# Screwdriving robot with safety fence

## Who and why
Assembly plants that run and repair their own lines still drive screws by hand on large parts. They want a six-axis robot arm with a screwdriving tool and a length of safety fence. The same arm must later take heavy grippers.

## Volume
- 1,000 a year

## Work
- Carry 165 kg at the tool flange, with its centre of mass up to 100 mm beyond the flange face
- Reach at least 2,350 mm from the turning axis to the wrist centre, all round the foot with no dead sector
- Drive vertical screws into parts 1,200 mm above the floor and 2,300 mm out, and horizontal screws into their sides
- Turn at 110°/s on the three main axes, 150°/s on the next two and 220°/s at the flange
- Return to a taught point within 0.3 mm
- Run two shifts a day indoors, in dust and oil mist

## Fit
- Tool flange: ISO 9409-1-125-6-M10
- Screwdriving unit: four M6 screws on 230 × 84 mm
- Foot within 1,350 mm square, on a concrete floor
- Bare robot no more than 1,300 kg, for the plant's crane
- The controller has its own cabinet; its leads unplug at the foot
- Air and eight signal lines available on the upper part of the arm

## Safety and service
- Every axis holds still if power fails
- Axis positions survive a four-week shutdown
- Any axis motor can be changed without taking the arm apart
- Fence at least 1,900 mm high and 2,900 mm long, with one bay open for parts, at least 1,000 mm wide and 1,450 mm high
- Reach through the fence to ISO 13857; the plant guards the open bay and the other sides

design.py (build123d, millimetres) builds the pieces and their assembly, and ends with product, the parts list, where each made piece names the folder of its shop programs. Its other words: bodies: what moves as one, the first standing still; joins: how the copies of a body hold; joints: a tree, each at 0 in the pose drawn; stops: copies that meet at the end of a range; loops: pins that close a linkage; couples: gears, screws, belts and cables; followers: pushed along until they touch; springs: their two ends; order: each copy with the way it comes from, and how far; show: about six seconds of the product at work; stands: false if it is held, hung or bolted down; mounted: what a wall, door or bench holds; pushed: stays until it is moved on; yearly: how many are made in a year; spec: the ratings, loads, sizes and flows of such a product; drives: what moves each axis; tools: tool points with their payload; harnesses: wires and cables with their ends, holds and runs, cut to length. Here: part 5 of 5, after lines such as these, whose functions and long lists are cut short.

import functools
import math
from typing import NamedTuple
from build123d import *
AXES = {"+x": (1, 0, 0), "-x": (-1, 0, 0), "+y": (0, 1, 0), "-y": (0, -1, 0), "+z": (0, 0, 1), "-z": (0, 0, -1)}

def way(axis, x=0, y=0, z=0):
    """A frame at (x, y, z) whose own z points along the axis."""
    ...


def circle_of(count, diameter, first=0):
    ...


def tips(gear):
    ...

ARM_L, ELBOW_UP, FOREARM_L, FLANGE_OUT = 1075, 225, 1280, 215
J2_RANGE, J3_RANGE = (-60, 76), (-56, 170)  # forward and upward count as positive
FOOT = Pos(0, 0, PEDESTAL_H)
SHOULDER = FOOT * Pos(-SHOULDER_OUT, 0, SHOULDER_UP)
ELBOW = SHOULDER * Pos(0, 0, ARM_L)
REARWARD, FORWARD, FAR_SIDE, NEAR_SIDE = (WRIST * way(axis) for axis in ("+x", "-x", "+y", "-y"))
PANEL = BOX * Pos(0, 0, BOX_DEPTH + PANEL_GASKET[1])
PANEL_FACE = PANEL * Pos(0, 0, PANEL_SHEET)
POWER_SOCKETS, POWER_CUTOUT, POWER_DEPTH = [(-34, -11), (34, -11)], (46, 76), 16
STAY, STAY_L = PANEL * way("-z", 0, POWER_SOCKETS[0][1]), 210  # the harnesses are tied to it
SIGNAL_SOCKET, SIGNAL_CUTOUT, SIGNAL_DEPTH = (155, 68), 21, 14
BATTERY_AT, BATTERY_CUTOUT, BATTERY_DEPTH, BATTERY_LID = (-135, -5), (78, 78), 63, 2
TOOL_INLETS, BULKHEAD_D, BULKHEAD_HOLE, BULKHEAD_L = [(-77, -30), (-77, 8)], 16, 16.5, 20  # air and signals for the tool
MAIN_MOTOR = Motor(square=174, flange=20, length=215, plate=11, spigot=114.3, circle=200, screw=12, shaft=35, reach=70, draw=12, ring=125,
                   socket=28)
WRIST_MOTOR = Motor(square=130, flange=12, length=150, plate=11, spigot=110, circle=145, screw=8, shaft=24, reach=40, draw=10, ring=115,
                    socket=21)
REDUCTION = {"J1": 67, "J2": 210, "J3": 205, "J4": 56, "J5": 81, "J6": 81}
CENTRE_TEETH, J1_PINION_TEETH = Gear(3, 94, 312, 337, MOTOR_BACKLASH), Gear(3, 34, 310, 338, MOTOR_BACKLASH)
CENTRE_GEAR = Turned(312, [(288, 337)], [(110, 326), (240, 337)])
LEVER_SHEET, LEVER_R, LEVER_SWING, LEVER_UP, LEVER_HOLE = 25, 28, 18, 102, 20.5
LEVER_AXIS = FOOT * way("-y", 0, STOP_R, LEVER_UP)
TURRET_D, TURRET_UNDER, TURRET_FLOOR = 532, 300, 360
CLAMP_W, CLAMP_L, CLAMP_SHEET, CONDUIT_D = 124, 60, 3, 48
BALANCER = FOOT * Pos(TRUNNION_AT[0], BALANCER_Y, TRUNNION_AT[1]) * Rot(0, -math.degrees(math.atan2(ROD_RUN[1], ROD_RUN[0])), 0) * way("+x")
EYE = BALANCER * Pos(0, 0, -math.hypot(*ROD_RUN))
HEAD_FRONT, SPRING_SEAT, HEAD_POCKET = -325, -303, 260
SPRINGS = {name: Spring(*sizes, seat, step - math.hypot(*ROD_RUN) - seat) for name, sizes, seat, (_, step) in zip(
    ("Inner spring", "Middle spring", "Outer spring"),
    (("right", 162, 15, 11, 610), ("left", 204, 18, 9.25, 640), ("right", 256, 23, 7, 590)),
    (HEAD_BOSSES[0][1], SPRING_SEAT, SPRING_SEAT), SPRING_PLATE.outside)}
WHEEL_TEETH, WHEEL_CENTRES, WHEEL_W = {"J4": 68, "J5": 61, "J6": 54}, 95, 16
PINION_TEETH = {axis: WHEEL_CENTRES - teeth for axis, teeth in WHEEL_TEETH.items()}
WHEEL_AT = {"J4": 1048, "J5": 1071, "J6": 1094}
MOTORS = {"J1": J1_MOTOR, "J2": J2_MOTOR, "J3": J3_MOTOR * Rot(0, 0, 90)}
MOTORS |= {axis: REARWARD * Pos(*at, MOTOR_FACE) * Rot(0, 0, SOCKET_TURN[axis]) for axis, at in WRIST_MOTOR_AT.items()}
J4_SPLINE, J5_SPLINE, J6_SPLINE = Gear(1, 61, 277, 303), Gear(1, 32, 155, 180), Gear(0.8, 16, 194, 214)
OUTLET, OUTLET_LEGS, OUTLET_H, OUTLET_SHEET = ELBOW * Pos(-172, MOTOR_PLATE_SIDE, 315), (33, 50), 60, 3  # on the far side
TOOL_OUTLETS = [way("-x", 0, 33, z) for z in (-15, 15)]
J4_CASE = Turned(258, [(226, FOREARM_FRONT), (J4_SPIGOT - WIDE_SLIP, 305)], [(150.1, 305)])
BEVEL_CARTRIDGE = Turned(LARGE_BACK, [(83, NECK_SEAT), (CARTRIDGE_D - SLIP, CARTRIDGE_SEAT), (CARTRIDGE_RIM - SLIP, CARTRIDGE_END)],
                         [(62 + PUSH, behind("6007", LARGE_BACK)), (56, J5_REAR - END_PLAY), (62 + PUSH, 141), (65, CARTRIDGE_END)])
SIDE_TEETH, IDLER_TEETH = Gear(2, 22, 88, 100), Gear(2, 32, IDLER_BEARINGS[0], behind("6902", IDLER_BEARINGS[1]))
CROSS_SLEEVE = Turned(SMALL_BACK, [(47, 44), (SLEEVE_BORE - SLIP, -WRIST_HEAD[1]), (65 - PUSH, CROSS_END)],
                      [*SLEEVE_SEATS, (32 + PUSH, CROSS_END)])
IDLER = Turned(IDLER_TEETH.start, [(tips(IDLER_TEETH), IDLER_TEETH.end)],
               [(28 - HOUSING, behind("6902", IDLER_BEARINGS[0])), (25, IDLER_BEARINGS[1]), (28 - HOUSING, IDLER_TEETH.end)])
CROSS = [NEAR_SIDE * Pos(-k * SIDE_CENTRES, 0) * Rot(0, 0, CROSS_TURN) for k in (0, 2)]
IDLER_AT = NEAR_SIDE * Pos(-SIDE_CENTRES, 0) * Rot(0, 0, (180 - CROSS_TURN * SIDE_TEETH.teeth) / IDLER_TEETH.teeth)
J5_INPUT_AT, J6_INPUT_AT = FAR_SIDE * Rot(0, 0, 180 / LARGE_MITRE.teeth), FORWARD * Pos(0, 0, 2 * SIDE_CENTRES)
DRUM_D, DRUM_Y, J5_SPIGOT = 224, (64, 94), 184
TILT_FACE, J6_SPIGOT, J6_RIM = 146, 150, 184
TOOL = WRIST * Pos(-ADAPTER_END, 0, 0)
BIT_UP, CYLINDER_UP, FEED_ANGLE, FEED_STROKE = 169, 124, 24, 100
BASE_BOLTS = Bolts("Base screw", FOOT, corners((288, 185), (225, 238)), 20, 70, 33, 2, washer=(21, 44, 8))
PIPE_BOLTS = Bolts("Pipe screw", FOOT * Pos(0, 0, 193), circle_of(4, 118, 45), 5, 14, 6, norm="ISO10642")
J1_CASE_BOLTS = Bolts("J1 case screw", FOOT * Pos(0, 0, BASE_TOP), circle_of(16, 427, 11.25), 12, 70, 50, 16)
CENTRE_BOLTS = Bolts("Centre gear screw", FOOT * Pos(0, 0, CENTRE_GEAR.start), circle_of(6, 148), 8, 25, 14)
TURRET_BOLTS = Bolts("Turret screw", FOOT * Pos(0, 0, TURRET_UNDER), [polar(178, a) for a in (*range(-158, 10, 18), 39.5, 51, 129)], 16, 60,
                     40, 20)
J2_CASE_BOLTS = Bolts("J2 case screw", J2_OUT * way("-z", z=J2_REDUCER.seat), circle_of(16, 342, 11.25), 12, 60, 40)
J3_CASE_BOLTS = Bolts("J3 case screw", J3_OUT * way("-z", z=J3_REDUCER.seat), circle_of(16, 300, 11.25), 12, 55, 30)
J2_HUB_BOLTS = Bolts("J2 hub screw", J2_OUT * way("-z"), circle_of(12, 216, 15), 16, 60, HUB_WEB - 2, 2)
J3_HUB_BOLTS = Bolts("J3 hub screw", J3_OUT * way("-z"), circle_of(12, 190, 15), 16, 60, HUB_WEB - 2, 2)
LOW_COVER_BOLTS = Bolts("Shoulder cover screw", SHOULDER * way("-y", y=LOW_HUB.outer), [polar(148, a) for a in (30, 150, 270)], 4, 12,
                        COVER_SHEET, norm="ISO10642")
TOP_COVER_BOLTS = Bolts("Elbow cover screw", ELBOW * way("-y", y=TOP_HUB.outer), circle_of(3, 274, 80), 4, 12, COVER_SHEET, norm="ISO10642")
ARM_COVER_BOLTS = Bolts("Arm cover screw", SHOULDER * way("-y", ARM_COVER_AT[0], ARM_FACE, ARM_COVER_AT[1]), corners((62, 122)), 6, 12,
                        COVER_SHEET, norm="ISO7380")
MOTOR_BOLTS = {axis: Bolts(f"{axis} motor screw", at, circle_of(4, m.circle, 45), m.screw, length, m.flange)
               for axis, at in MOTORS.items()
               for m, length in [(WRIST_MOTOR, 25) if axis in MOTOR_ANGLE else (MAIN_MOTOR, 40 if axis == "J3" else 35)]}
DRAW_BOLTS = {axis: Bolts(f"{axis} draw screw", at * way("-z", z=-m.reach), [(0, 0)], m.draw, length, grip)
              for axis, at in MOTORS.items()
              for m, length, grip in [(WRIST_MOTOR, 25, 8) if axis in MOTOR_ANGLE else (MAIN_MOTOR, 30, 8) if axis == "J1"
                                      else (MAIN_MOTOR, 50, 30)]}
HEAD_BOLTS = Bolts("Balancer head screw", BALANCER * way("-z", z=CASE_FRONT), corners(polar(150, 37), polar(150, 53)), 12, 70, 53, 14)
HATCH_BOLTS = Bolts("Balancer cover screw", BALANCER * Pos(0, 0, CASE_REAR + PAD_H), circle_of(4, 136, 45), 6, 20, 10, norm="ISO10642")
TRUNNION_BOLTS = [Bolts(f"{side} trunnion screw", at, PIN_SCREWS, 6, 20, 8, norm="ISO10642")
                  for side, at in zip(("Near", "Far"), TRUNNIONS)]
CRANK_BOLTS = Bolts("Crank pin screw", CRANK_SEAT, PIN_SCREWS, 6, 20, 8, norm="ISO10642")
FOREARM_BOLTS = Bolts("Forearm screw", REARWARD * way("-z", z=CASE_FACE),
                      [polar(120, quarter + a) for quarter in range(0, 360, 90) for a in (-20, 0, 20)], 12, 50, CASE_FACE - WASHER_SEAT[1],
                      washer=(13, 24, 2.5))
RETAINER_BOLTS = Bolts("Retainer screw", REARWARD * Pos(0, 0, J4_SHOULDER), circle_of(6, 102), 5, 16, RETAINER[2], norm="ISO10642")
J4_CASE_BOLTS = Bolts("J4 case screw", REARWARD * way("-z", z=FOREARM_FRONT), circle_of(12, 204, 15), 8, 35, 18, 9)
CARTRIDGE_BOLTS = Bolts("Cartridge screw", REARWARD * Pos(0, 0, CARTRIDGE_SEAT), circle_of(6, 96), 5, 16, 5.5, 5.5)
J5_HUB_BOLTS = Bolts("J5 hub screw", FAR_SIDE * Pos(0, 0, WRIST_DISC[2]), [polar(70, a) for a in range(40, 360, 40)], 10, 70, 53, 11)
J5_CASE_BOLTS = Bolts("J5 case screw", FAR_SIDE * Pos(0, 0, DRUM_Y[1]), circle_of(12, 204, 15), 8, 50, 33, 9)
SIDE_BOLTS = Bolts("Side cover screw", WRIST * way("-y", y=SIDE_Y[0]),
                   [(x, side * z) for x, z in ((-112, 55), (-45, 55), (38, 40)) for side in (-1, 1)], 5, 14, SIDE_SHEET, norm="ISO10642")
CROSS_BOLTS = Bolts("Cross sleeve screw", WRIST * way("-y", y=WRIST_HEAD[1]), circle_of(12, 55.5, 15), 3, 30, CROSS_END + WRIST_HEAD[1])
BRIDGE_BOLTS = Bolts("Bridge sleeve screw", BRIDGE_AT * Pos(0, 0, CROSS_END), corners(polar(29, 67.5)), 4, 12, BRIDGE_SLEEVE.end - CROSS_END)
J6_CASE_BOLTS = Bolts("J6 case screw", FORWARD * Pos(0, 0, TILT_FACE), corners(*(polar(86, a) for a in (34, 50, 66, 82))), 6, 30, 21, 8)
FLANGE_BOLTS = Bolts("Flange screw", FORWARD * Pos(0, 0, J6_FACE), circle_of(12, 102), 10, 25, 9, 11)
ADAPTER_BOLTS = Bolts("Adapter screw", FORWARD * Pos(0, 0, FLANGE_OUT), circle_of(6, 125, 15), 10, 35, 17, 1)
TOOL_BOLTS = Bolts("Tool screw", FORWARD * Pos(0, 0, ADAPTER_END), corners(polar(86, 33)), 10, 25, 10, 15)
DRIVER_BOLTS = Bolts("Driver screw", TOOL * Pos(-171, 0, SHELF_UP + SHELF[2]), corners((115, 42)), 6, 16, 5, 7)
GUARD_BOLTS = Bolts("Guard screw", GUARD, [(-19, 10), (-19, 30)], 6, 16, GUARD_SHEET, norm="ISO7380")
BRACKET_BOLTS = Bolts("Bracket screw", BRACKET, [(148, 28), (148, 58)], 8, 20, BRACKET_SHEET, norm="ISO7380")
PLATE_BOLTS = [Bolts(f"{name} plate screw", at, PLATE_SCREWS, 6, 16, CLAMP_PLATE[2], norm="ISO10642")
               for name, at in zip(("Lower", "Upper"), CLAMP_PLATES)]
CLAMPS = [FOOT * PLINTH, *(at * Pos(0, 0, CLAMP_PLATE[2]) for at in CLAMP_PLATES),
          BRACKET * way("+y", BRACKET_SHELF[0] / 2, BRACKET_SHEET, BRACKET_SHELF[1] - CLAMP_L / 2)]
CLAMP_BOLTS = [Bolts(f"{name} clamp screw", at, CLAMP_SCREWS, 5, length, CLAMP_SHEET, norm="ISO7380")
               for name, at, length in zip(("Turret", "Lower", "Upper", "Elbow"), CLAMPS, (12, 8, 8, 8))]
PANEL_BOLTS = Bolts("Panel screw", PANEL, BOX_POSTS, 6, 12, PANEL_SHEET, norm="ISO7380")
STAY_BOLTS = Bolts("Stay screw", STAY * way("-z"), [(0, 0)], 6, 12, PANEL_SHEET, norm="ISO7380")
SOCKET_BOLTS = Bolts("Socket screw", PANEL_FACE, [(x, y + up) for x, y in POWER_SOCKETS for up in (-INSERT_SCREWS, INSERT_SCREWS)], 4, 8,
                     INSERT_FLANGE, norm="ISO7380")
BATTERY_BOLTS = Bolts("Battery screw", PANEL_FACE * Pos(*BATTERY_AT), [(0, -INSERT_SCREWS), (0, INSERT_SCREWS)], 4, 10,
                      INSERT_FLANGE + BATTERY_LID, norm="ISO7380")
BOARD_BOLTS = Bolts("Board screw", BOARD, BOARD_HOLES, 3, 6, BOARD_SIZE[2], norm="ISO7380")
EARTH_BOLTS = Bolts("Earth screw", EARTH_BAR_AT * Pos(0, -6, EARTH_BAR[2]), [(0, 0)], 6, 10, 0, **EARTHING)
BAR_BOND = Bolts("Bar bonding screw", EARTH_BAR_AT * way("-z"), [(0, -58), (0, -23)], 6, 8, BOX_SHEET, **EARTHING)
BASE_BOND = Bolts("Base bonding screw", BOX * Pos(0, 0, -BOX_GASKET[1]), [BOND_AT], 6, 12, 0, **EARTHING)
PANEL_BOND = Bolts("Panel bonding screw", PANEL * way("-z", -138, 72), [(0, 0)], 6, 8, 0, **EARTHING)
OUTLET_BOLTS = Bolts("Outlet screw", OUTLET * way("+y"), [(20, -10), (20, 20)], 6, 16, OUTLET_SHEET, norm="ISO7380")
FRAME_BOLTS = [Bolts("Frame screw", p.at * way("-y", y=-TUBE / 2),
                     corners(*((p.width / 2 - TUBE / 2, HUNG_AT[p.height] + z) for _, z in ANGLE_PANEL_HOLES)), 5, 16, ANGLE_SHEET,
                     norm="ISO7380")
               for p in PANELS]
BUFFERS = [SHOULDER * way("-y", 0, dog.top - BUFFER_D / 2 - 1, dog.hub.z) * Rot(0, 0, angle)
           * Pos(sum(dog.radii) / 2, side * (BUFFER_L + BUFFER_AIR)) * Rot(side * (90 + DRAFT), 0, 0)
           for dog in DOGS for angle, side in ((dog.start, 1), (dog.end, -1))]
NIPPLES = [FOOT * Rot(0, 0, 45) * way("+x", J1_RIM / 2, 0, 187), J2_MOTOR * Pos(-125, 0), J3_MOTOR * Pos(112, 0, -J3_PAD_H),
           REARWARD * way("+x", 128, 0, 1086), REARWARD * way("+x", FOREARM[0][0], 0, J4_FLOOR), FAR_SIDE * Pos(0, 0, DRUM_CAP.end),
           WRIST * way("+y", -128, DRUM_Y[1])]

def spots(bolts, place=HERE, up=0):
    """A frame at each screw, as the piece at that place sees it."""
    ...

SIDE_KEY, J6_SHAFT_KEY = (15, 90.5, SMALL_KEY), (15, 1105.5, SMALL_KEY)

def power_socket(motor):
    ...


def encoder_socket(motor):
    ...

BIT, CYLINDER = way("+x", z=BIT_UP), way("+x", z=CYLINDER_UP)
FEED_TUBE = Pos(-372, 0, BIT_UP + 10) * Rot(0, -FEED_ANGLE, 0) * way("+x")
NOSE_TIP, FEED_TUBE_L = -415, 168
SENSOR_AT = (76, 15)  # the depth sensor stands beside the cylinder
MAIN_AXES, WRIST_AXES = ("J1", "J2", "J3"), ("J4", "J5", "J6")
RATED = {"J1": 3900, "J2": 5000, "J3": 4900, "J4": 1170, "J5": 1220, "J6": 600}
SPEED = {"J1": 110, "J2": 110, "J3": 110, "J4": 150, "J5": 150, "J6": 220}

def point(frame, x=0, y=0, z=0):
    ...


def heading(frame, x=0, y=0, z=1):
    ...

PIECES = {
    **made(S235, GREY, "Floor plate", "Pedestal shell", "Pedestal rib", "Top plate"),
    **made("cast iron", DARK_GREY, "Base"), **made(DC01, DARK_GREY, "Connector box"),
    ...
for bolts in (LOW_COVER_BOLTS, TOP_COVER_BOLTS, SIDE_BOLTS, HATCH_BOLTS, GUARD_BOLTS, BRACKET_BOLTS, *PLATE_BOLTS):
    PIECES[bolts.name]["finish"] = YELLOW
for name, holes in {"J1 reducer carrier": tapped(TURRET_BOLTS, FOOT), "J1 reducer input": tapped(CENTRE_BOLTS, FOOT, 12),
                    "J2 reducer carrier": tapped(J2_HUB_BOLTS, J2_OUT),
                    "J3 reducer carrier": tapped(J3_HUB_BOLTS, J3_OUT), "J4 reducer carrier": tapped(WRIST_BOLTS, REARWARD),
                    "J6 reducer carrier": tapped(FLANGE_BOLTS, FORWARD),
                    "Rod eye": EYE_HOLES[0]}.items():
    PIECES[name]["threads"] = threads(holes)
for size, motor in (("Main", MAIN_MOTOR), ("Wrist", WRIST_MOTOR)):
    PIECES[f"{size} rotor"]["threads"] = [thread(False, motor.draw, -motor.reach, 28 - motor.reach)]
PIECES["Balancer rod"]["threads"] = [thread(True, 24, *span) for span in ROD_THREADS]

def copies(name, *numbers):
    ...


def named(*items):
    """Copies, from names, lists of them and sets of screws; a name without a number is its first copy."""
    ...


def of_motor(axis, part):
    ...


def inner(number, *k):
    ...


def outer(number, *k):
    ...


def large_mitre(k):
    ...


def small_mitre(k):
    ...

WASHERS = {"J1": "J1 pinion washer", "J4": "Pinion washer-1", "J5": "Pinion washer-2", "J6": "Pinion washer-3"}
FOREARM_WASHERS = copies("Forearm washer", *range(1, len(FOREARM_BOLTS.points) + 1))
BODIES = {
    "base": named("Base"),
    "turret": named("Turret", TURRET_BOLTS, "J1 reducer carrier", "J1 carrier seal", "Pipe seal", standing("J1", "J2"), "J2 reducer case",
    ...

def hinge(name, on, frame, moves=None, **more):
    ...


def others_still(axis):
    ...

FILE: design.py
# The ranges are the controller's; hard stops lie just beyond those of J1, J2 and J3. J3 is counted against the lower arm.
# With this tool the controller holds J5 within 110 degrees, where the depth sensor still clears the wrist by 20 at every angle of J6.
# It also keeps the arm off the floor. The fence stands beyond the reach of arm and tool.
JOINTS = [
    hinge("J1", "base", FOOT * Pos(0, 0, TURRET_UNDER), "turret", range=[-180, 180]),
    hinge("J2", "turret", SHOULDER * way("-y"), "lower arm", range=J2_RANGE),
    hinge("J3", "lower arm", ELBOW * way("+y"), "forearm", range=J3_RANGE),
    hinge("J4", "forearm", REARWARD * Pos(0, 0, J4_CASE.start), "wrist", range=[-360, 360], after=others_still("J4")),
    hinge("J5", "wrist", FAR_SIDE, "fork", range=[-125, 125], after=others_still("J5")),
    hinge("J6", "fork", FORWARD * Pos(0, 0, FLANGE_OUT), "flange", range=[-360, 360], after=others_still("J6")),
    hinge("feed", "flange", TOOL * way("-x", -90, 0, CYLINDER_UP), "driver slide", type="slide", range=[0, FEED_STROKE]),
    hinge("bit", "driver slide", TOOL * way("-x", -135, 0, BIT_UP), "driver spindle"),
    hinge("stop lever", "base", LEVER_AXIS, range=[-2 * LEVER_SWING, 0]),
    hinge("balancer swing", "turret", BALANCER * way("+x"), "balancer case"),
    hinge("balancer stroke", "balancer case", BALANCER * way("-z", z=HEAD_FRONT), "balancer rod", type="slide", range=[-1, 198]),
    hinge("centre gear", "turret", FOOT * Pos(0, 0, CENTRE_GEAR.start)),
    *(hinge(f"{axis} rotor", "turret" if axis in ("J1", "J2") else "forearm", at) for axis, at in MOTORS.items()),
    *(hinge(f"{axis} shaft", "forearm", REARWARD * Pos(0, 0, z)) for axis, z in WHEEL_AT.items()),
    *(hinge(f"{axis} quill", "wrist", REARWARD * Pos(0, 0, BEVEL_CARTRIDGE.start)) for axis in ("J5", "J6")),
    hinge("J5 input", "wrist", FAR_SIDE * Pos(0, 0, DRUM_Y[1])),
    hinge("cross shaft 1", "wrist", CROSS[0] * Pos(0, 0, CROSS_SLEEVE.end)),
    hinge("side gear", "fork", CROSS[0] * Pos(0, 0, SIDE_TEETH.start)),
    hinge("idler", "fork", IDLER_AT * Pos(0, 0, IDLER.start)),
    hinge("cross shaft 2", "fork", CROSS[1] * Pos(0, 0, CROSS_SLEEVE.end)),
    hinge("J6 input", "fork", FORWARD * Pos(0, 0, TILT_FACE)),
]


def couple(follows, drive, ratio, *between, **more):
    return {"follows": follows, "drive": drive, "ratio": ratio, "between": named(between), **more}


def reducer(axis, follows):
    return couple(follows, axis, REDUCTION[axis], f"{axis} reducer input", "J5 reducer case" if axis == "J5" else f"{axis} reducer carrier",
                  unit=True)


COUPLES = [
    reducer("J1", "centre gear"), reducer("J2", "J2 rotor"), reducer("J3", "J3 rotor"), reducer("J4", "J4 shaft"),
    reducer("J5", "J5 input"), reducer("J6", "J6 input"),
    couple("J1 rotor", "centre gear", -CENTRE_TEETH.teeth / J1_PINION_TEETH.teeth, "J1 pinion", "Centre gear"),
    couple("J5 quill", "J5 input", -1, "Large mitre gear-1", "Large mitre gear-2"),
    couple("cross shaft 2", "J6 input", -1, "Small mitre gear-3", "Small mitre gear-4"),
    couple("idler", "cross shaft 2", -SIDE_TEETH.teeth / IDLER_TEETH.teeth, "Idler gear", "Side gear-2"),
    couple("side gear", "idler", -IDLER_TEETH.teeth / SIDE_TEETH.teeth, "Side gear-1", "Idler gear"),
    couple("J6 quill", "cross shaft 1", -1, "Small mitre gear-1", "Small mitre gear-2"),
    *(couple(f"{axis} rotor", f"{axis} shaft", -WHEEL_TEETH[axis] / PINION_TEETH[axis], f"{axis} pinion", f"{axis} wheel")
      for axis in WRIST_AXES),
]
# The crank pin closes the balancer's linkage.
LOOPS = [{"between": pair, "at": point(frame, radius, 0, z), "axis": heading(frame)} for pair, frame, radius, z in (
    (["balancer rod", "lower arm"], EYE * way("+x"), 0, 0), (["J5 shaft", "J5 quill"], REARWARD, tips(J5_SPLINE) / 2, J5_SPLINE.middle),
    (["cross shaft 1", "side gear"], CROSS[0], SIDE_KEY[0] / 2, SIDE_KEY[1]),
    (["J6 shaft", "J6 quill"], REARWARD, tips(J6_SPLINE) / 2, J6_SPLINE.middle))]


def join(how, piece, *others):
    return [[*named(piece), other, how] for other in named(others)]


FRAMES = [("Short mesh", copies("Wide rail", 1, 2), copies("Short stile", 1, 2)),
          ("Narrow mesh", copies("Narrow rail", 1, 2), copies("Tall stile", 1, 2)),
          ("Wide mesh", copies("Wide rail", 3, 4), copies("Tall stile", 3, 4))]
POST_NUTS = {k: copies("Post nut", *range(6 * k - 5, 6 * k + 1)) for k in (1, 2, 3, 4)}
FRAME_NUTS = {stile: copies("Frame nut", *(8 * k + n for n in numbers)) for k, (*_, stiles) in enumerate(FRAMES)
              for stile, numbers in zip(stiles, ((1, 4, 5, 8), (2, 3, 6, 7)))}
RIBS, GUSSETS = copies("Pedestal rib", 1, 2, 3, 4), copies("Tool gusset", 1, 2)
JOINS = [
    # MAG fillet welds; those of the pedestal have 8 of throat inside the shell and along both sides of each rib, and a seal run outside,
    # which covers the shell's cut edge where it stands out beyond the top plate
    *join("weld", "Pedestal shell", "Floor plate", "Top plate", RIBS), *join("weld", "Floor plate", RIBS), *join("weld", "Top plate", RIBS),
    *join("weld", "Connector box", "Earth bar"),

    *join("weld", "Tool back plate", "Tool shelf", "Tool sole", GUSSETS),
    *(j for k in (1, 2) for j in join("weld", f"Tool gusset-{k}", "Tool shelf", "Tool sole", f"Tool doubler-{k}")),
    *([f"Post-{k}", f"Post foot-{k}", "weld"] for k in (1, 2, 3, 4)),
    *(j for net, rails, stiles in FRAMES
      for j in join("weld", net, rails, stiles) + join("weld", rails[0], stiles) + join("weld", rails[1], stiles)),
    # Rivet nuts
    *(j for k, nuts in POST_NUTS.items() for j in join("crimp", f"Post-{k}", nuts)),
    *(j for stile, nuts in FRAME_NUTS.items() for j in join("crimp", stile, nuts)),
    # Bushes, pins, seals, hubs and the rings of bearings; the caps' ribs and the lip seals' oversize are left off
    *([f"Post-{k}", f"Post cap-{k}", "press"] for k in (1, 2, 3, 4)),
    *join("press", "Turret", "Pipe seal"), *join("press", "Balancer head", "Guide bush"), *join("press", "Tool flange", "Dowel"),
    *join("press", "Balancer case", copies("Pivot bush", 1, 2)), *join("press", "Rod eye", copies("Pivot bush", 3, 4)),
    *join("press", "Top plate", copies("Base dowel", 1, 2)), *join("press", "Base", "Lever pin"), *join("press", "Turret", "Stop pin"),
    *join("press", "Forearm", copies("J4 shaft seal", 1, 2)), *join("press", "J4 tube", inner(6913, 1), "J5 shaft seal"),
    *join("press", "J5 tube", inner(6808, 1), "J6 shaft seal"), *join("press", "J6 shaft", inner(6002, 5), inner(6903, 1), "J6 wheel"),
    *join("press", "J5 quill", inner(6007, 1, 2), "Large mitre gear-1"), *join("press", "J5 reducer input", "Large mitre gear-2"),
    *join("press", "J6 quill", inner(6902, 1), inner(6802, 1), "Small mitre gear-1"),
    *join("press", "Cross shaft-1", inner(6002, 1, 2), "Small mitre gear-2"), *join("press", "J6 reducer input", "Small mitre gear-4"),
    *join("press", "Cross shaft-2", inner(6002, 3, 4), "Small mitre gear-3", "Side gear-2"),
    *join("press", "Tilt housing", "Fork seal", outer(6813, 1), "Idler pin"), *join("press", "Idler gear", outer(6902, 2, 3)),
    *join("glue", "Connector panel", "Panel gasket"),
    # Circlips
    *join("snap", "J4 tube", "Circlip 63", "Snap ring SB 52"), *join("snap", "J5 tube", "Circlip 38", "Snap ring SW 40"),
    *join("snap", "J5 quill", copies("Circlip 35", 1, 3)), *join("snap", "J5 reducer input", "Circlip 35-2"),
    *join("snap", "J6 quill", copies("Circlip 15", 1, 8)), *join("snap", "Cross shaft-1", copies("Circlip 15", 2, 5)),
    *join("snap", "Cross shaft-2", copies("Circlip 15", 3, 6)), *join("snap", "J6 shaft", "Circlip 17"),
    *join("snap", "J6 reducer input", "Circlip 15-4"), *join("snap", "Idler pin", "Circlip 15-7"),
]


# ---------------------------------------------------------------- Order of assembly
def put(side, travel, *items):
    """One step for each item, which comes from that side: an axis, or the z of a frame."""
    return [{"put": named(item), "from": AXES[side] if isinstance(side, str) else heading(side), "travel": travel} for item in items]


def tighten(*sets):
    return [step for bolts in sets for step in put(bolts.at, bolts.length + bolts.sunk + 5, bolts)]


def bench(name, first, *steps):
    """A group that is built aside."""
    return {"group": name, "steps": [{"put": named(first)}, *(step for some in steps for step in some)]}


def bearing(number, k):
    return inner(number, k) + outer(number, k)


def whole_reducer(axis):
    return [f"{axis} reducer {part}" for part in ("case", "carrier", "input")]


def motor_bench(axis):
    front = MOTORS[axis] * way("-z")
    pinion = [put(front, 110, f"{axis} pinion", WASHERS[axis], DRAW_BOLTS[axis])] if axis in WASHERS else []
    return bench(f"{axis} motor", [of_motor(axis, part) for part in ("stator", "rotor", "brake", "encoder")],
                 put(front, 90, of_motor(axis, "motor seal")), *pinion)


def fit_motor(axis):
    return put(MOTORS[axis], 130, f"@{axis} motor") + tighten(MOTOR_BOLTS[axis])


def lay_key(copy, shaft, side):
    """A key goes in along its shaft, and drops into its seat."""
    return [{"put": [copy], "path": [[5 * v for v in heading(shaft, 1, 0, 0)], [40 * v for v in heading(shaft, z=side)]]}]


def fit_mitre(shaft, back_shims, key, gear, front_shims, clip):
    return put(shaft * way("-z"), 50, back_shims) + lay_key(key, shaft, -1) + put(shaft * way("-z"), 50, gear, front_shims, clip)


def cross_bench(k, sleeve):
    return bench(f"cross drive {k}", f"Cross shaft-{k}", put("+y", 40, bearing(6002, 2 * k - 1)),
                 put("-y", 80, sleeve, bearing(6002, 2 * k)), fit_mitre(CROSS[0], *small_mitre(k + 1)),
                 lay_key(f"Small key-{k + 4}", CROSS[0], 1), put("-y", 30, f"Side gear-{k}", f"Circlip 15-{k + 4}"))


ROD_END = BALANCER * way("-z")
ORDER = [
    # The pedestal is welded upside down, and its top is then milled and drilled
    bench("pedestal", "Top plate", put("-z", 650, "Pedestal shell", RIBS, "Floor plate")), {"put": ["@pedestal"]},
    bench("base", "Base", put("+z", 150, "Stop lever"), put("+y", 70, "Lever pin"), put(NIPPLES[0], 20, "Grease nipple-1")),
    *put("+z", 100, copies("Base dowel", 1, 2), "@base", copies("Base washer", *range(1, 9))), *tighten(BASE_BOLTS),
    *(motor_bench(axis) for axis in MOTORS),
    # J1
    bench("pipe", "Cable pipe", put("-z", 20, "Pipe foot seal")), *put("+z", 200, "@pipe"), *tighten(PIPE_BOLTS),
    bench("J1 reducer", whole_reducer("J1"), put("-z", 20, "J1 case seal"), put("+z", 20, "J1 carrier seal")),
    *put("+z", 200, "@J1 reducer", "Centre gear"), *tighten(J1_CASE_BOLTS, CENTRE_BOLTS),
    bench("turret", "Turret", put("-z", 70, "Pipe seal", "Stop pin"), put("+z", 20, "Vent plug-1"), put("+y", 20, "Grease nipple-2")),
    *put("+z", 150, "@turret"), *put("+z", 600, TURRET_BOLTS), *fit_motor("J1"),
    bench("J2 reducer", whole_reducer("J2"), put("+y", 110, "J2 case seal"), put("-y", 20, "Hub seal-1")), *put("-y", 130, "@J2 reducer"),
    *tighten(J2_CASE_BOLTS),
    bench("lower arm", "Lower arm", *(put(at, 15, f"Buffer-{k}") for k, at in enumerate(BUFFERS, 1)),
          put("-y", 140, copies("Vent plug", 2, 3))),
    *fit_motor("J2"), *put("-y", 130, DRAW_BOLTS["J2"]), *put("-y", 80, "@lower arm"), *tighten(J2_HUB_BOLTS),
    # The balancer is closed in a press
    bench("rod", "Rod eye", put("+y", 30, "Pivot bush-3"), put("-y", 30, "Pivot bush-4"), put(BALANCER, 50, "Balancer rod")),
    bench("balancer case", "Balancer case", put("+y", 30, "Pivot bush-1"), put("-y", 30, "Pivot bush-2")),
    bench("balancer", "Balancer head", put(ROD_END, 560, "Guide bush", "@rod"),
          put(BALANCER, 520, *SPRINGS, "Spring plate", "Rod nut", "@balancer case", "Balancer cover", "Service plug-4"),
          tighten(HEAD_BOLTS, HATCH_BOLTS)),
    *put(BALANCER, 550, "@balancer"), *put("-y", 170, ["Trunnion pin-1", "Crank pin"], copies("Service plug", 1, 3)),
    *put("+y", 80, "Trunnion pin-2", "Service plug-2"), *tighten(*TRUNNION_BOLTS, CRANK_BOLTS),
    # J3
    bench("J3 reducer", whole_reducer("J3"), put("+y", 110, "J3 case seal"), put("-y", 20, "Hub seal-2")),
    bench("elbow", "Elbow housing", put("+y", 20, copies("Grease nipple", 3, 4)), put("+z", 20, "Vent plug-4"),
          put("-y", 130, "@J3 reducer"), tighten(J3_CASE_BOLTS), fit_motor("J3"), put("-y", 130, DRAW_BOLTS["J3"])),
    *put("+y", 100, "@elbow"), *tighten(J3_HUB_BOLTS), *put("-y", 120, ["Shoulder cover", "Elbow cover"]),
    *tighten(LOW_COVER_BOLTS, TOP_COVER_BOLTS),
    # Wrist and forearm
    bench("J6 quill", "J6 quill", put("-x", 40, bearing(6902, 1)), fit_mitre(REARWARD, *small_mitre(1))),
    bench("cartridge", "J5 quill", put("-x", 60, bearing(6007, 1)), put("+x", 120, "Bevel cartridge", bearing(6007, 2), "Circlip 35-3"),
          fit_mitre(REARWARD, *large_mitre(1)), put("-x", 200, "@J6 quill"), put("+x", 70, bearing(6802, 1), "Circlip 15-8")),
    bench("wrist body", "Wrist body", put("+x", 240, "@cartridge"), tighten(CARTRIDGE_BOLTS), put("+z", 20, "Vent plug-6"),
          put("-z", 20, "Vent plug-7")),
    bench("J4 reducer", whole_reducer("J4"), put("+x", 30, "J4 case seal"), put("-x", 20, "J4 carrier seal")),
    bench("J5 reducer", whole_reducer("J5"), put("+y", 20, "Drum cap seal"), put("-y", 70, "J5 case seal", "J5 carrier seal"),
          fit_mitre(J5_INPUT_AT, *large_mitre(2))),
    # The J6 reducer's input shaft comes loose with it, and stands on the anvil by itself to take its mitre gear
    bench("J6 input", "J6 reducer input", fit_mitre(J6_INPUT_AT, *small_mitre(4))),
    bench("J6 reducer", ["J6 reducer case", "J6 reducer carrier"], put("+x", 60, "J6 case seal", "@J6 input")),
    cross_bench(1, "Cross sleeve"), cross_bench(2, "Bridge sleeve"),
    bench("fork", "Tilt housing", put("-y", 60, "Fork seal", bearing(6813, 1), "Idler pin"), put("+y", 20, "Grease nipple-7"),
          put("+z", 20, "Vent plug-8")),
    bench("idler", "Idler gear", put("+y", 20, bearing(6902, 2)), put("-y", 20, bearing(6902, 3))),
    # The shafts go into the open forearm before their wheels go on; the wrist then slides onto their splines from the front
    bench("J4 shaft", "J4 tube", put("+x", 50, bearing(6913, 1))),
    bench("J5 shaft", "J5 tube", put("+x", 70, bearing(6808, 1), "Snap ring SW 40")),
    bench("J6 shaft", "J6 shaft", put("+x", 190, bearing(6903, 1), "Circlip 17")),
    bench("forearm", "Forearm", put("+y", 20, "Grease nipple-5"), put("+z", 20, "Vent plug-5"), put("+x", 40, "J4 shaft seal-2"),
          put("+x", 800, "@J4 shaft"), put("-x", 70, "J4 shaft seal-1"), put("+x", 40, "Bearing retainer"), tighten(RETAINER_BOLTS),
          put("+x", 950, "@J5 shaft"),
          put("+x", 70, "Snap ring SB 52", "J5 shaft seal", "J4 wheel", "Circlip 63", "J5 wheel", "Circlip 38"),
          put("+x", 950, "@J6 shaft"), put("+x", 50, "J6 shaft seal"), put("+y", 20, "Small key-7"),
          put("+x", 100, "J6 wheel", bearing(6002, 5), "Forearm seal"),
          put("-x", 160, "@J4 reducer"), tighten(J4_CASE_BOLTS), put("-x", 100, "@wrist body"),
          put("-x", 70, copies("Wrist screw", 1, 2, 5, 6), copies("Wrist screw", 3, 4, 7, 8)), put("-x", 250, "@fork"),
          put("+y", 120, "@J5 reducer"), tighten(J5_HUB_BOLTS), put("+y", 30, "Drum cap", "Grease nipple-6"), tighten(J5_CASE_BOLTS),
          put("-y", 120, "@cross drive 1", "@cross drive 2"), tighten(CROSS_BOLTS, BRIDGE_BOLTS),
          put("-y", 40, "@idler", "Circlip 15-7", "Side cover seal", "Side cover"), tighten(SIDE_BOLTS),
          put("-x", 60, "@J6 reducer"), tighten(J6_CASE_BOLTS), put("-x", 60, "Tool flange", "Dowel"), tighten(FLANGE_BOLTS)),
    *put("-x", 150, "@forearm"),
    *put("-x", 60, *(some[k:k + 3] for some in (FOREARM_WASHERS, named(FOREARM_BOLTS)) for k in range(0, 12, 3))),
    *fit_motor("J6"), *fit_motor("J5"), *fit_motor("J4"),
    # The harness and what holds it
    *put("+z", 20, "Tie post"), *put("+y", 20, "Short tie post-1"), *put("-x", 20, "Short tie post-2"),
    *put("-y", 40, ["Clamp plate-1", "Clamp plate-2", "Elbow bracket"]), *tighten(*PLATE_BOLTS, BRACKET_BOLTS),
    *put("+y", 20, "Outlet bracket"), *tighten(OUTLET_BOLTS), *put("-x", 30, ["Air union-2", "Tool socket-2"]),
    *put("+x", 30, copies("Bulkhead nut", 2, 4)),
    bench("box", "Connector box", put("-y", 20, "Earth bar", "Toothed washer-1"), put("+y", 20, copies("Toothed washer", 2, 3)),
          tighten(EARTH_BOLTS, BAR_BOND)),
    *put("+x", 130, "Box gasket", "@box", copies("Box standoff", 1, 2, 3, 4), "Toothed washer-4", BASE_BOND),
    bench("panel", "Connector panel", put("+x", 80, copies("Power socket", 1, 2), "Signal socket", ["Air union-1", "Tool socket-1"],
                                          "Battery case", copies("Cell", 1, 2, 3, 4), "Battery lid"), tighten(SOCKET_BOLTS, BATTERY_BOLTS),
          put("-x", 80, "Panel gasket", "Socket nut", copies("Bulkhead nut", 1, 3), "Toothed washer-5", "Harness stay",
              copies("Board standoff", 1, 2, 3, 4), "Encoder board"), tighten(PANEL_BOND, BOARD_BOLTS, STAY_BOLTS)),
    *put("+x", 100, "@panel"), *tighten(PANEL_BOLTS),
    *(step for k, at in enumerate(CLAMPS) for step in put(at, 70, f"Cable clamp-{k + 1}", CLAMP_BOLTS[k])),
    *put("-y", 50, "Cable guard", "Arm cover"), *tighten(GUARD_BOLTS, ARM_COVER_BOLTS),
    # Tool
    bench("tool bracket", "Tool back plate", put("-x", 30, GUSSETS), put("-y", 30, "Tool doubler-1"), put("+y", 30, "Tool doubler-2"),
          put("-x", 320, ["Tool shelf", "Tool sole"])),
    *put("-x", 40, "Adapter"), *put("-x", 190, ADAPTER_BOLTS, "@tool bracket"), *tighten(TOOL_BOLTS),
    *put("+z", 60, [f"Driver {part}" for part in ("frame", "rail", "cylinder", "slide", "spindle")]), *tighten(DRIVER_BOLTS),
    # Fence; caps and rivet nuts go in after welding and coating
    *(bench(f"post {k}", f"Post foot-{k}", put("+z", 40, f"Post-{k}", f"Post cap-{k}"), put("+x", 20, nuts[::2]),
            put("-x", 20, nuts[1::2])) for k, nuts in POST_NUTS.items()),
    *put("+z", 100, *(f"@post {k}" for k in (1, 2, 3, 4))),
    *(step for side, numbers in (("+x", (1, 2, 5, 6, 9, 10)), ("-x", (3, 4, 7, 8, 11, 12)))
      for step in put(side, 30, copies("Panel bracket", *numbers), copies("Post screw", *numbers))),
    *(bench(f"fence panel {k}", rails[1], put("-y", 40, stiles, rails[0], net),
            put(FRAME_BOLTS[k - 1].at, 20, *map(FRAME_NUTS.get, stiles))) for k, (net, rails, stiles) in enumerate(FRAMES, 1)),
    *put("+y", 80, "@fence panel 1"), *put("-y", 80, "@fence panel 2", "@fence panel 3"),
    *put("-y", 20, copies("Frame screw", *range(1, 9))), *put("+y", 20, copies("Frame screw", *range(9, 25))),
]


# ---------------------------------------------------------------- Wiring
# The controller stands in a cabinet of its own.
# Its amplifier feeds the two power sockets: three phases of 400 V to each motor (J1 to J3 16 A, J4 to J6 7 A), and 90 V, 0.4 A to each
# brake; its stop circuit cuts both, and springs then close the brakes.
# Its servo card feeds the signal socket: 5 V, 0.9 A, fused at 2 A on the encoder board, and one data pair for each encoder.
# Four cells give 6 V, under 1 mA, which keeps the encoders' counts.
# The turret harness reaches J1 and J2, the arm harness J3 to J6. To bear the twist of J1 they have no thick cable: power and brakes
# run on fine-stranded single cores, greased and loose in their sleeve, and signals on thin screened cables, two for each encoder.
# Each motor has its own earth core, from the leading earth contact of its plug to an earth terminal on the power socket's frame.
# The plant's earth lead goes under the earth screw on the earth bar, from which bonding leads go to the panel and the base.
# Both screens of an encoder are joined to one drain at each end; it ends on pin 7 of the plugs, and reaches the panel through the
# board's plated holes and brass standoffs. The screens of the tool's signals end on their plugs' shells.
# The arm harness also takes air and eight signal cores (24 V, 1 A) from the panel to the outlets on the elbow. From there the cell's
# builder leads them along the forearm's bosses to the tool's valves; the tool's hoses and its depth sensor's lead end in stubs
POWER_CORES = {"U": "brown", "V": "black", "W": "grey", "BK": "red", "BKC": "blue", "PE": "green-yellow"}
POWER_PINS = {"M23 6": {"U": 1, "V": 2, "PE": "PE", "BK": 4, "BKC": 5, "W": 6},  # M23 power insert, 5 + PE
              "M12 power 6": {"U": 1, "V": 2, "W": 3, "BK": 4, "BKC": 5, "PE": "PE"}}  # IEC 61076-2-111, M-coded, 5 + PE
ENCODER_CORES = (("green", 0.02), ("yellow", 0.02), ("red", 0.15), ("black", 0.15), ("orange", 0.001), ("blue", 0.001), ("grey", 0))
SIGNAL_CABLE_D = {3: 3.0, 4: 3.2}  # by cores of 0.9, under a served screen and a jacket of 0.3
TOOL_CORES = {"24V": ("brown", 1), "0V": ("blue", 1), "RI1": ("white", 0.01), "RI2": ("green", 0.01), "RI3": ("yellow", 0.01),
              "RO1": ("grey", 0.2), "RO2": ("pink", 0.2), "RO3": ("red", 0.2)}


def encoder_nets(axis):
    return [f"SD_{axis}", f"XSD_{axis}", "+5V", "GND", "VBAT", "GND", "SCREEN"]


CONTROLLER_NETS = [net for k in (1, 0) for net in (*(encoder_nets(axis)[k] for axis in MOTORS), "GND", "VIN")]
ON_THE_PANEL = "Board screw-1"  # the harnesses are plugged and tied to the panel on the bench, and drawn in from there
PLUG_EXITS = {"J4 power": "+x", "J4 encoder": "+y", "J5 power": "-x", "J5 encoder": "-z", "J6 power": "-x", "J6 encoder": "+z"}  # angled plugs


def plug(copy, kind, frame, **more):
    return {"on": copy, "by": kind, "at": point(frame), "out": heading(frame), "row": heading(frame, 1, 0, 0), **more}


def hold(frame, at, along, **more):
    return {"at": point(frame, *at), "along": heading(frame, *along), **more}


def signal_cable(start, end, cores, lay):
    return {"kind": f"{len(cores)}x0.14 screened thin-wall PTFE robot torsion cable, {lay}", "d": SIGNAL_CABLE_D[len(cores)],
            "from": start, "to": end, "cores": cores}


def straight_through(nets, cores):
    return [[net, str(pin), str(pin), *core] for pin, (net, core) in enumerate(zip(nets, cores), 1)]


def tool_supply():
    """The ends, wires and cables that take air and signals to the elbow."""
    ends = {}
    for name, piece, kind, inlet, outlet in zip(("air", "signal"), ("Air union", "Tool socket"), ("fitting", "M12 8"), TOOL_INLETS,
                                                TOOL_OUTLETS):
        ends[f"{name} in"] = plug(f"{piece}-1", kind, PANEL_FACE * way("-z", *inlet, -BULKHEAD_L), after=ON_THE_PANEL)
        ends[f"{name} out"] = plug(f"{piece}-2", kind, OUTLET * outlet * way("-z", z=-BULKHEAD_L), keyed="lengths and labels")
    cores = straight_through(TOOL_CORES, TOOL_CORES.values())
    wires = [[net, f"signal in.{pin}", f"signal out.{pin}", f"0.25 mm2 flex {colour}", amps] for net, pin, _, colour, amps in cores[:2]]
    return ends, wires, [{"kind": "black PU hose 8x6", "d": 8, "from": "air in", "to": "air out"},
                         *(signal_cable("signal in", "signal out", some, "twisted") for some in (cores[2:5], cores[5:]))]


def motor_harness(name, socket, axes, holds, runs, more_ends=(), more_wires=(), more_cables=()):
    """From one power socket and the encoder board to some of the motors."""
    ends = {"power": plug(f"Power socket-{socket}", f"heavy-duty {6 * len(axes)}",
                          PANEL_FACE * way("-z", *POWER_SOCKETS[socket - 1], -POWER_DEPTH) * Rot(0, 0, 90), amps=16, keyed="coding pins",
                          after=ON_THE_PANEL)}
    wires, cables = [], []
    for k, axis in enumerate(axes):
        motor, kind, size, amps = (MAIN_MOTOR, "M23 6", 4, 16) if axis in MAIN_AXES else (WRIST_MOTOR, "M12 power 6", 1.5, 7)
        ends[f"{axis} board"] = {"board": "Encoder board-1", "ref": axis, "keyed": "labels", "after": ON_THE_PANEL}
        ends[f"{axis} power"] = plug(of_motor(axis, "stator"), kind, MOTORS[axis] * power_socket(motor), keyed="lengths and labels")
        ends[f"{axis} encoder"] = plug(of_motor(axis, "encoder"), "M12 8", MOTORS[axis] * encoder_socket(motor), keyed="lengths and labels")
        for pole, (net, colour) in enumerate(POWER_CORES.items(), 5 * k + 1):
            mm2, load = {"BK": (0.5, 0.4), "BKC": (0.5, 0.4), "PE": (size, 0)}.get(net, (size, amps))
            start = ["PE", f"power.PE{k + 1}"] if net == "PE" else [f"{net}_{axis}", f"power.{pole}"]
            wires.append([*start, f"{axis} power.{POWER_PINS[kind][net]}", f"{mm2} mm2 flex 600 V {colour}", load])
        data, inverse, *supply, drain = straight_through(encoder_nets(axis), ENCODER_CORES)
        cables += [signal_cable(f"{axis} board", f"{axis} encoder", [data, inverse, drain], "a twisted pair and the drain"),
                   signal_cable(f"{axis} board", f"{axis} encoder", supply, "two twisted pairs")]
    for end in ends.keys() & PLUG_EXITS.keys():
        side = AXES[PLUG_EXITS[end]]
        ends[end] |= {"exit": side, "row": list(Vector(side).cross(Vector(ends[end]["out"])))}
    return {"name": name, "after": "@panel", "ends": ends | dict(more_ends), "holds": holds, "runs": runs, "wires": [*wires, *more_wires],
            "cables": [*cables, *more_cables]}


def covered(cover, *via):
    return {"via": list(via), "cover": cover}


def sleeved(*runs):
    return [covered("sleeve", *run) for run in runs]


def base_loop(side):
    """The loose half turn inside the base, which shares the twist of J1 with the stretch in the pipe."""
    return [point(FOOT, x, side * y, z) for x, y, z in ((80, 120, 50), (-70, 130, 35), (-130, 50, 45), (-60, 18, 100))]


def stub(name, copy, body, kind, size, port, by="fitting"):
    ends = {"port": plug(copy, by, TOOL * port),
            "plant": {"by": "open", "body": body, "at": point(TOOL * port, z=70), "out": heading(TOOL * port, z=-1)}}
    return {"name": name, "ends": ends, "runs": [["port", 70, "plant"]], "cables": [{"kind": kind, "d": size, "from": "port", "to": "plant"}]}


def bonding_lead(name, k, out, bolts, bolts_out, *run):
    """From one of the earth bar's screws."""
    ends = {end: {"on": named(b)[n], "by": "ring M6", "at": point(spots(b, up=b.head)[n]), "out": AXES[side], "row": heading(b.at)}
            for end, b, n, side in (("bar", BAR_BOND, k, out), ("bonded", bolts, 0, bolts_out))}
    return {"name": name, "after": named(BASE_BOND)[0], "ends": ends, "runs": [["bar", *run, "bonded"]],
            "wires": [["PE", "bar.1", "bonded.1", "4 mm2 flex green-yellow"]]}


CONDUIT, J1_FREE_LENGTH = "grey conduit 36", 1240
TIED_AT = STAY * Pos(0, 0, STAY_L - 14)
HARNESSES = [
    motor_harness("Turret harness", 2, ("J1", "J2"), {
        "base": hold(TIED_AT, (15, 0, 0), (0, 0, 1), tie="Harness stay-1", after=ON_THE_PANEL),
        "turret": hold(FOOT, (-181, 151, 442), (-1, 1, 0), tie="Tie post-1"),
    }, [
        covered("sleeve", "power", 125, "base"), ["J1 board", 222, "base"], ["J2 board", 220, "base"],
        covered("sleeve", "base", J1_FREE_LENGTH, *base_loop(1), point(FOOT, 5, 18, 200), point(FOOT, 0, 18, 350),
                point(FOOT, -70, 65, 440), "turret"),
        *sleeved(["turret", 335, point(FOOT, -265, 230, 505), "J1 power"], ["turret", 350, point(FOOT, -220, 230, 545), "J1 encoder"],
                 ["turret", 250, point(FOOT, -270, 250, 435), "J2 power"], ["turret", 315, point(FOOT, -270, 300, 460), "J2 encoder"]),
    ]),
    motor_harness("Arm harness", 1, ("J3", *WRIST_AXES), {
        "base": hold(TIED_AT, (-18, 0, 0), (0, 0, 1), tie="Harness stay-1", after=ON_THE_PANEL),
        **{name: hold(CLAMPS[k], (0, 0, CONDUIT_D / 2), (0, 1, 0), by=f"Cable clamp-{k + 1}", after=f"Cable clamp-{k + 1}")
           for k, name in enumerate(("turret", "lower", "upper", "elbow"))},
        "web": hold(ELBOW, (-262, -45, 28), (0, 1, 0), tie="Short tie post-2"),
        "motors": hold(ELBOW, (-156, 172, 222), (1, 0, 0), tie="Short tie post-1"),
    }, [
        ["J3 board", 245, "base"], ["J4 board", 245, "base"], ["J5 board", 245, "base"], ["J6 board", 248, "base"],
        ["air in", 200, "base"], *sleeved(["power", 125, "base"], ["signal in", 160, "base"]),
        covered("sleeve", "base", J1_FREE_LENGTH, *base_loop(-1), point(FOOT, 5, -18, 200), point(FOOT, -15, -10, 360),
                point(FOOT, -40, -80, 450), point(FOOT, -65, -165, 445), "turret"),
        covered(CONDUIT, "turret", 575, point(SHOULDER, 60, -340, -120), "lower"),
        covered(CONDUIT, "lower", 845, point(SHOULDER, -68, -245, 400), point(SHOULDER, -66, -245, 730), "upper"),
        covered(CONDUIT, "upper", 690, point(ELBOW, -160, -460, 125), "elbow"),
        covered("sleeve", "elbow", 282, point(ELBOW, -285, -120, 125), "web"),
        *sleeved(["web", 262, "J3 power"], ["web", 365, point(ELBOW, -220, 170, 5), "J3 encoder"],
                 ["web", 380, point(ELBOW, -268, 110, 100), "motors"],
                 ["motors", 440, point(ELBOW, 10, 160, 212), point(ELBOW, 42, 90, 212), point(ELBOW, 42, 0, 205), "J4 power"],
                 ["motors", 378, point(ELBOW, 0, 160, 232), point(ELBOW, 38, 80, 232), "J4 encoder"],
                 ["motors", 152, "J5 power"], ["motors", 228, "J5 encoder"], ["motors", 152, "J6 power"], ["motors", 240, "J6 encoder"],
                 ["motors", 180, "signal out"]),
        ["motors", 135, "air out"],
    ], *tool_supply()),
    bonding_lead("Panel bonding lead", 0, "+z", PANEL_BOND, "-z", 140),
    bonding_lead("Base bonding lead", 1, "-x", BASE_BOND, "+y", 145),
    stub("Feed hose", "Driver cylinder-1", "flange", "PU hose 6x4", 6, way("+y", 140, 15, CYLINDER_UP)),
    stub("Return hose", "Driver cylinder-1", "flange", "PU hose 6x4", 6, way("+y", 8, 15, CYLINDER_UP)),
    stub("Nutrunner hose", "Driver slide-1", "driver slide", "PU hose 8x6", 8, way("+y", 100, 25, BIT_UP + 5)),
    stub("Screw hose", "Driver frame-1", "flange", "PU hose 12x9", 12, FEED_TUBE * Pos(0, 0, FEED_TUBE_L)),
    stub("Sensor lead", "Driver cylinder-1", "flange", "3x0.14 sensor cable", 3, CYLINDER * way("+x", SENSOR_AT[0] + 5, SENSOR_AT[1], 60),
         "lead"),
    {"name": "Signal leads", "after": ON_THE_PANEL,
     "ends": {"board": {"board": "Encoder board-1", "ref": "J7"},
              "socket": plug("Signal socket-1", "solder", PANEL_FACE * way("-z", *SIGNAL_SOCKET, -SIGNAL_DEPTH),
                             pins={str(k): point(PANEL_FACE * Pos(*SIGNAL_SOCKET), *p, -SIGNAL_DEPTH)
                                   for k, p in enumerate(circle_of(11, 14) + circle_of(5, 7), 1)})},
     "runs": [covered("twisted", "board", 110, "socket")],
     "wires": [[net, f"board.{pin}", f"socket.{pin}",
                *{"VIN": ("AWG24 red", 0.5), "GND": ("AWG24 black", 0.5)}.get(net, ("AWG26 green" if pin > 8 else "AWG26 yellow", 0.02))]
               for pin, net in enumerate(CONTROLLER_NETS, 1)]},
    {"name": "Battery leads", "after": ON_THE_PANEL,
     "ends": {"board": {"board": "Encoder board-1", "ref": "J8"},
              "case": plug("Battery case-1", "solder", PANEL_FACE * way("-z", *BATTERY_AT, -BATTERY_DEPTH), pitch=8)},
     "holds": {"panel": hold(PANEL, (0, 65, -1.5), (-1, 0, 0), by="tape", on="Connector panel-1")},
     "runs": [covered("twisted", "board", 150, "panel", 200, point(PANEL, -105, 45, -60), "case")],
     "wires": [["BAT", "board.1", "case.1", "AWG24 red", 0.01], ["GND", "board.2", "case.2", "AWG24 black", 0.01]]},
]

ROBOT_GRAMS, PAYLOAD_KG = 1_170_000, 165
CELL_GRAMS = 650_000  # pedestal, tool and fence: an estimate
FEET = named("Floor plate", copies("Post foot", 1, 2, 3, 4))
SHOW = [
    (-35, 25, -5, 0, -60, 0, 0, 0, 1.2), (-35, 25, -5, 0, -60, 0, FEED_STROKE, 1440, 0.7), (-35, 25, -5, 0, -60, 0, 0, 1440, 0.4),
    (-110, 45, 15, 90, 65, -120, 0, 1440, 1.5), (-110, 45, 15, 90, 65, -120, FEED_STROKE, 2880, 0.7),
    (-110, 45, 15, 90, 65, -120, 0, 2880, 0.4),
    (-40, -30, -20, 0, -30, 90, 0, 2880, 1.4), (0, 0, 0, 0, 0, 0, 0, 2880, 0.9)]

product = {
    "name": "Six-axis industrial robot, 165 kg, with pedestal, screwdriving tool and fence",
    "yearly": 1000,
    "pieces": PIECES,
    "bodies": BODIES,
    "joins": JOINS,
    "joints": JOINTS,
    "stops": [{"joint": "stop lever", "at": angle, "between": named("Stop lever", "Base")} for angle in (-2 * LEVER_SWING, 0)],
    "followers": [{"joint": "stop lever", "between": named("Stop lever", "Stop pin"), "pushed": True}],
    "couples": COUPLES,
    "loops": LOOPS,
    "springs": [{"copy": f"{name}-1", "from": ["balancer case", point(BALANCER, z=spring.seat)],
                 "to": ["balancer rod", point(BALANCER, z=spring.seat + spring.fitted)]} for name, spring in SPRINGS.items()],
    # The J6 motor turns with J4 as well as with J5
    "drives": [*({"joint": axis, "by": [of_motor(axis, "stator"), of_motor(axis, "rotor")], "rated": RATED[axis], "peak": 2.5 * RATED[axis],
                  "speed": SPEED[axis], "brake": True}
                 | {"J5": {"with": "J4"}, "J6": {"with": "J5"}}.get(axis, {}) for axis in MOTORS),
               {"joint": "feed", "by": named("Driver cylinder", "Driver slide"), "rated": 150, "peak": 185, "speed": 300},
               {"joint": "bit", "by": named("Driver slide", "Driver spindle"), "rated": 4, "peak": 6, "speed": 4800}],
    "tools": [{"on": "Tool flange-1", "at": point(FORWARD, z=FLANGE_OUT), "payload_kg": PAYLOAD_KG}],
    "harnesses": HARNESSES,
    "order": ORDER,
    "show": [{"move": dict(zip((*MOTORS, "feed", "bit"), pose)), "seconds": seconds} for *pose, seconds in SHOW],
    "stands": False,
    "mounted": FEET,  # by the plant's floor anchors, which are left off
    "spec": {"grams": ROBOT_GRAMS + CELL_GRAMS, "mates": [["Tool flange-1", "PCD 125"]],
             "loads": [{"on": "Tool flange-1", "newtons": round(PAYLOAD_KG * 9.81), "way": AXES["-z"],
                        "at": point(FORWARD, z=FLANGE_OUT)}]},
}
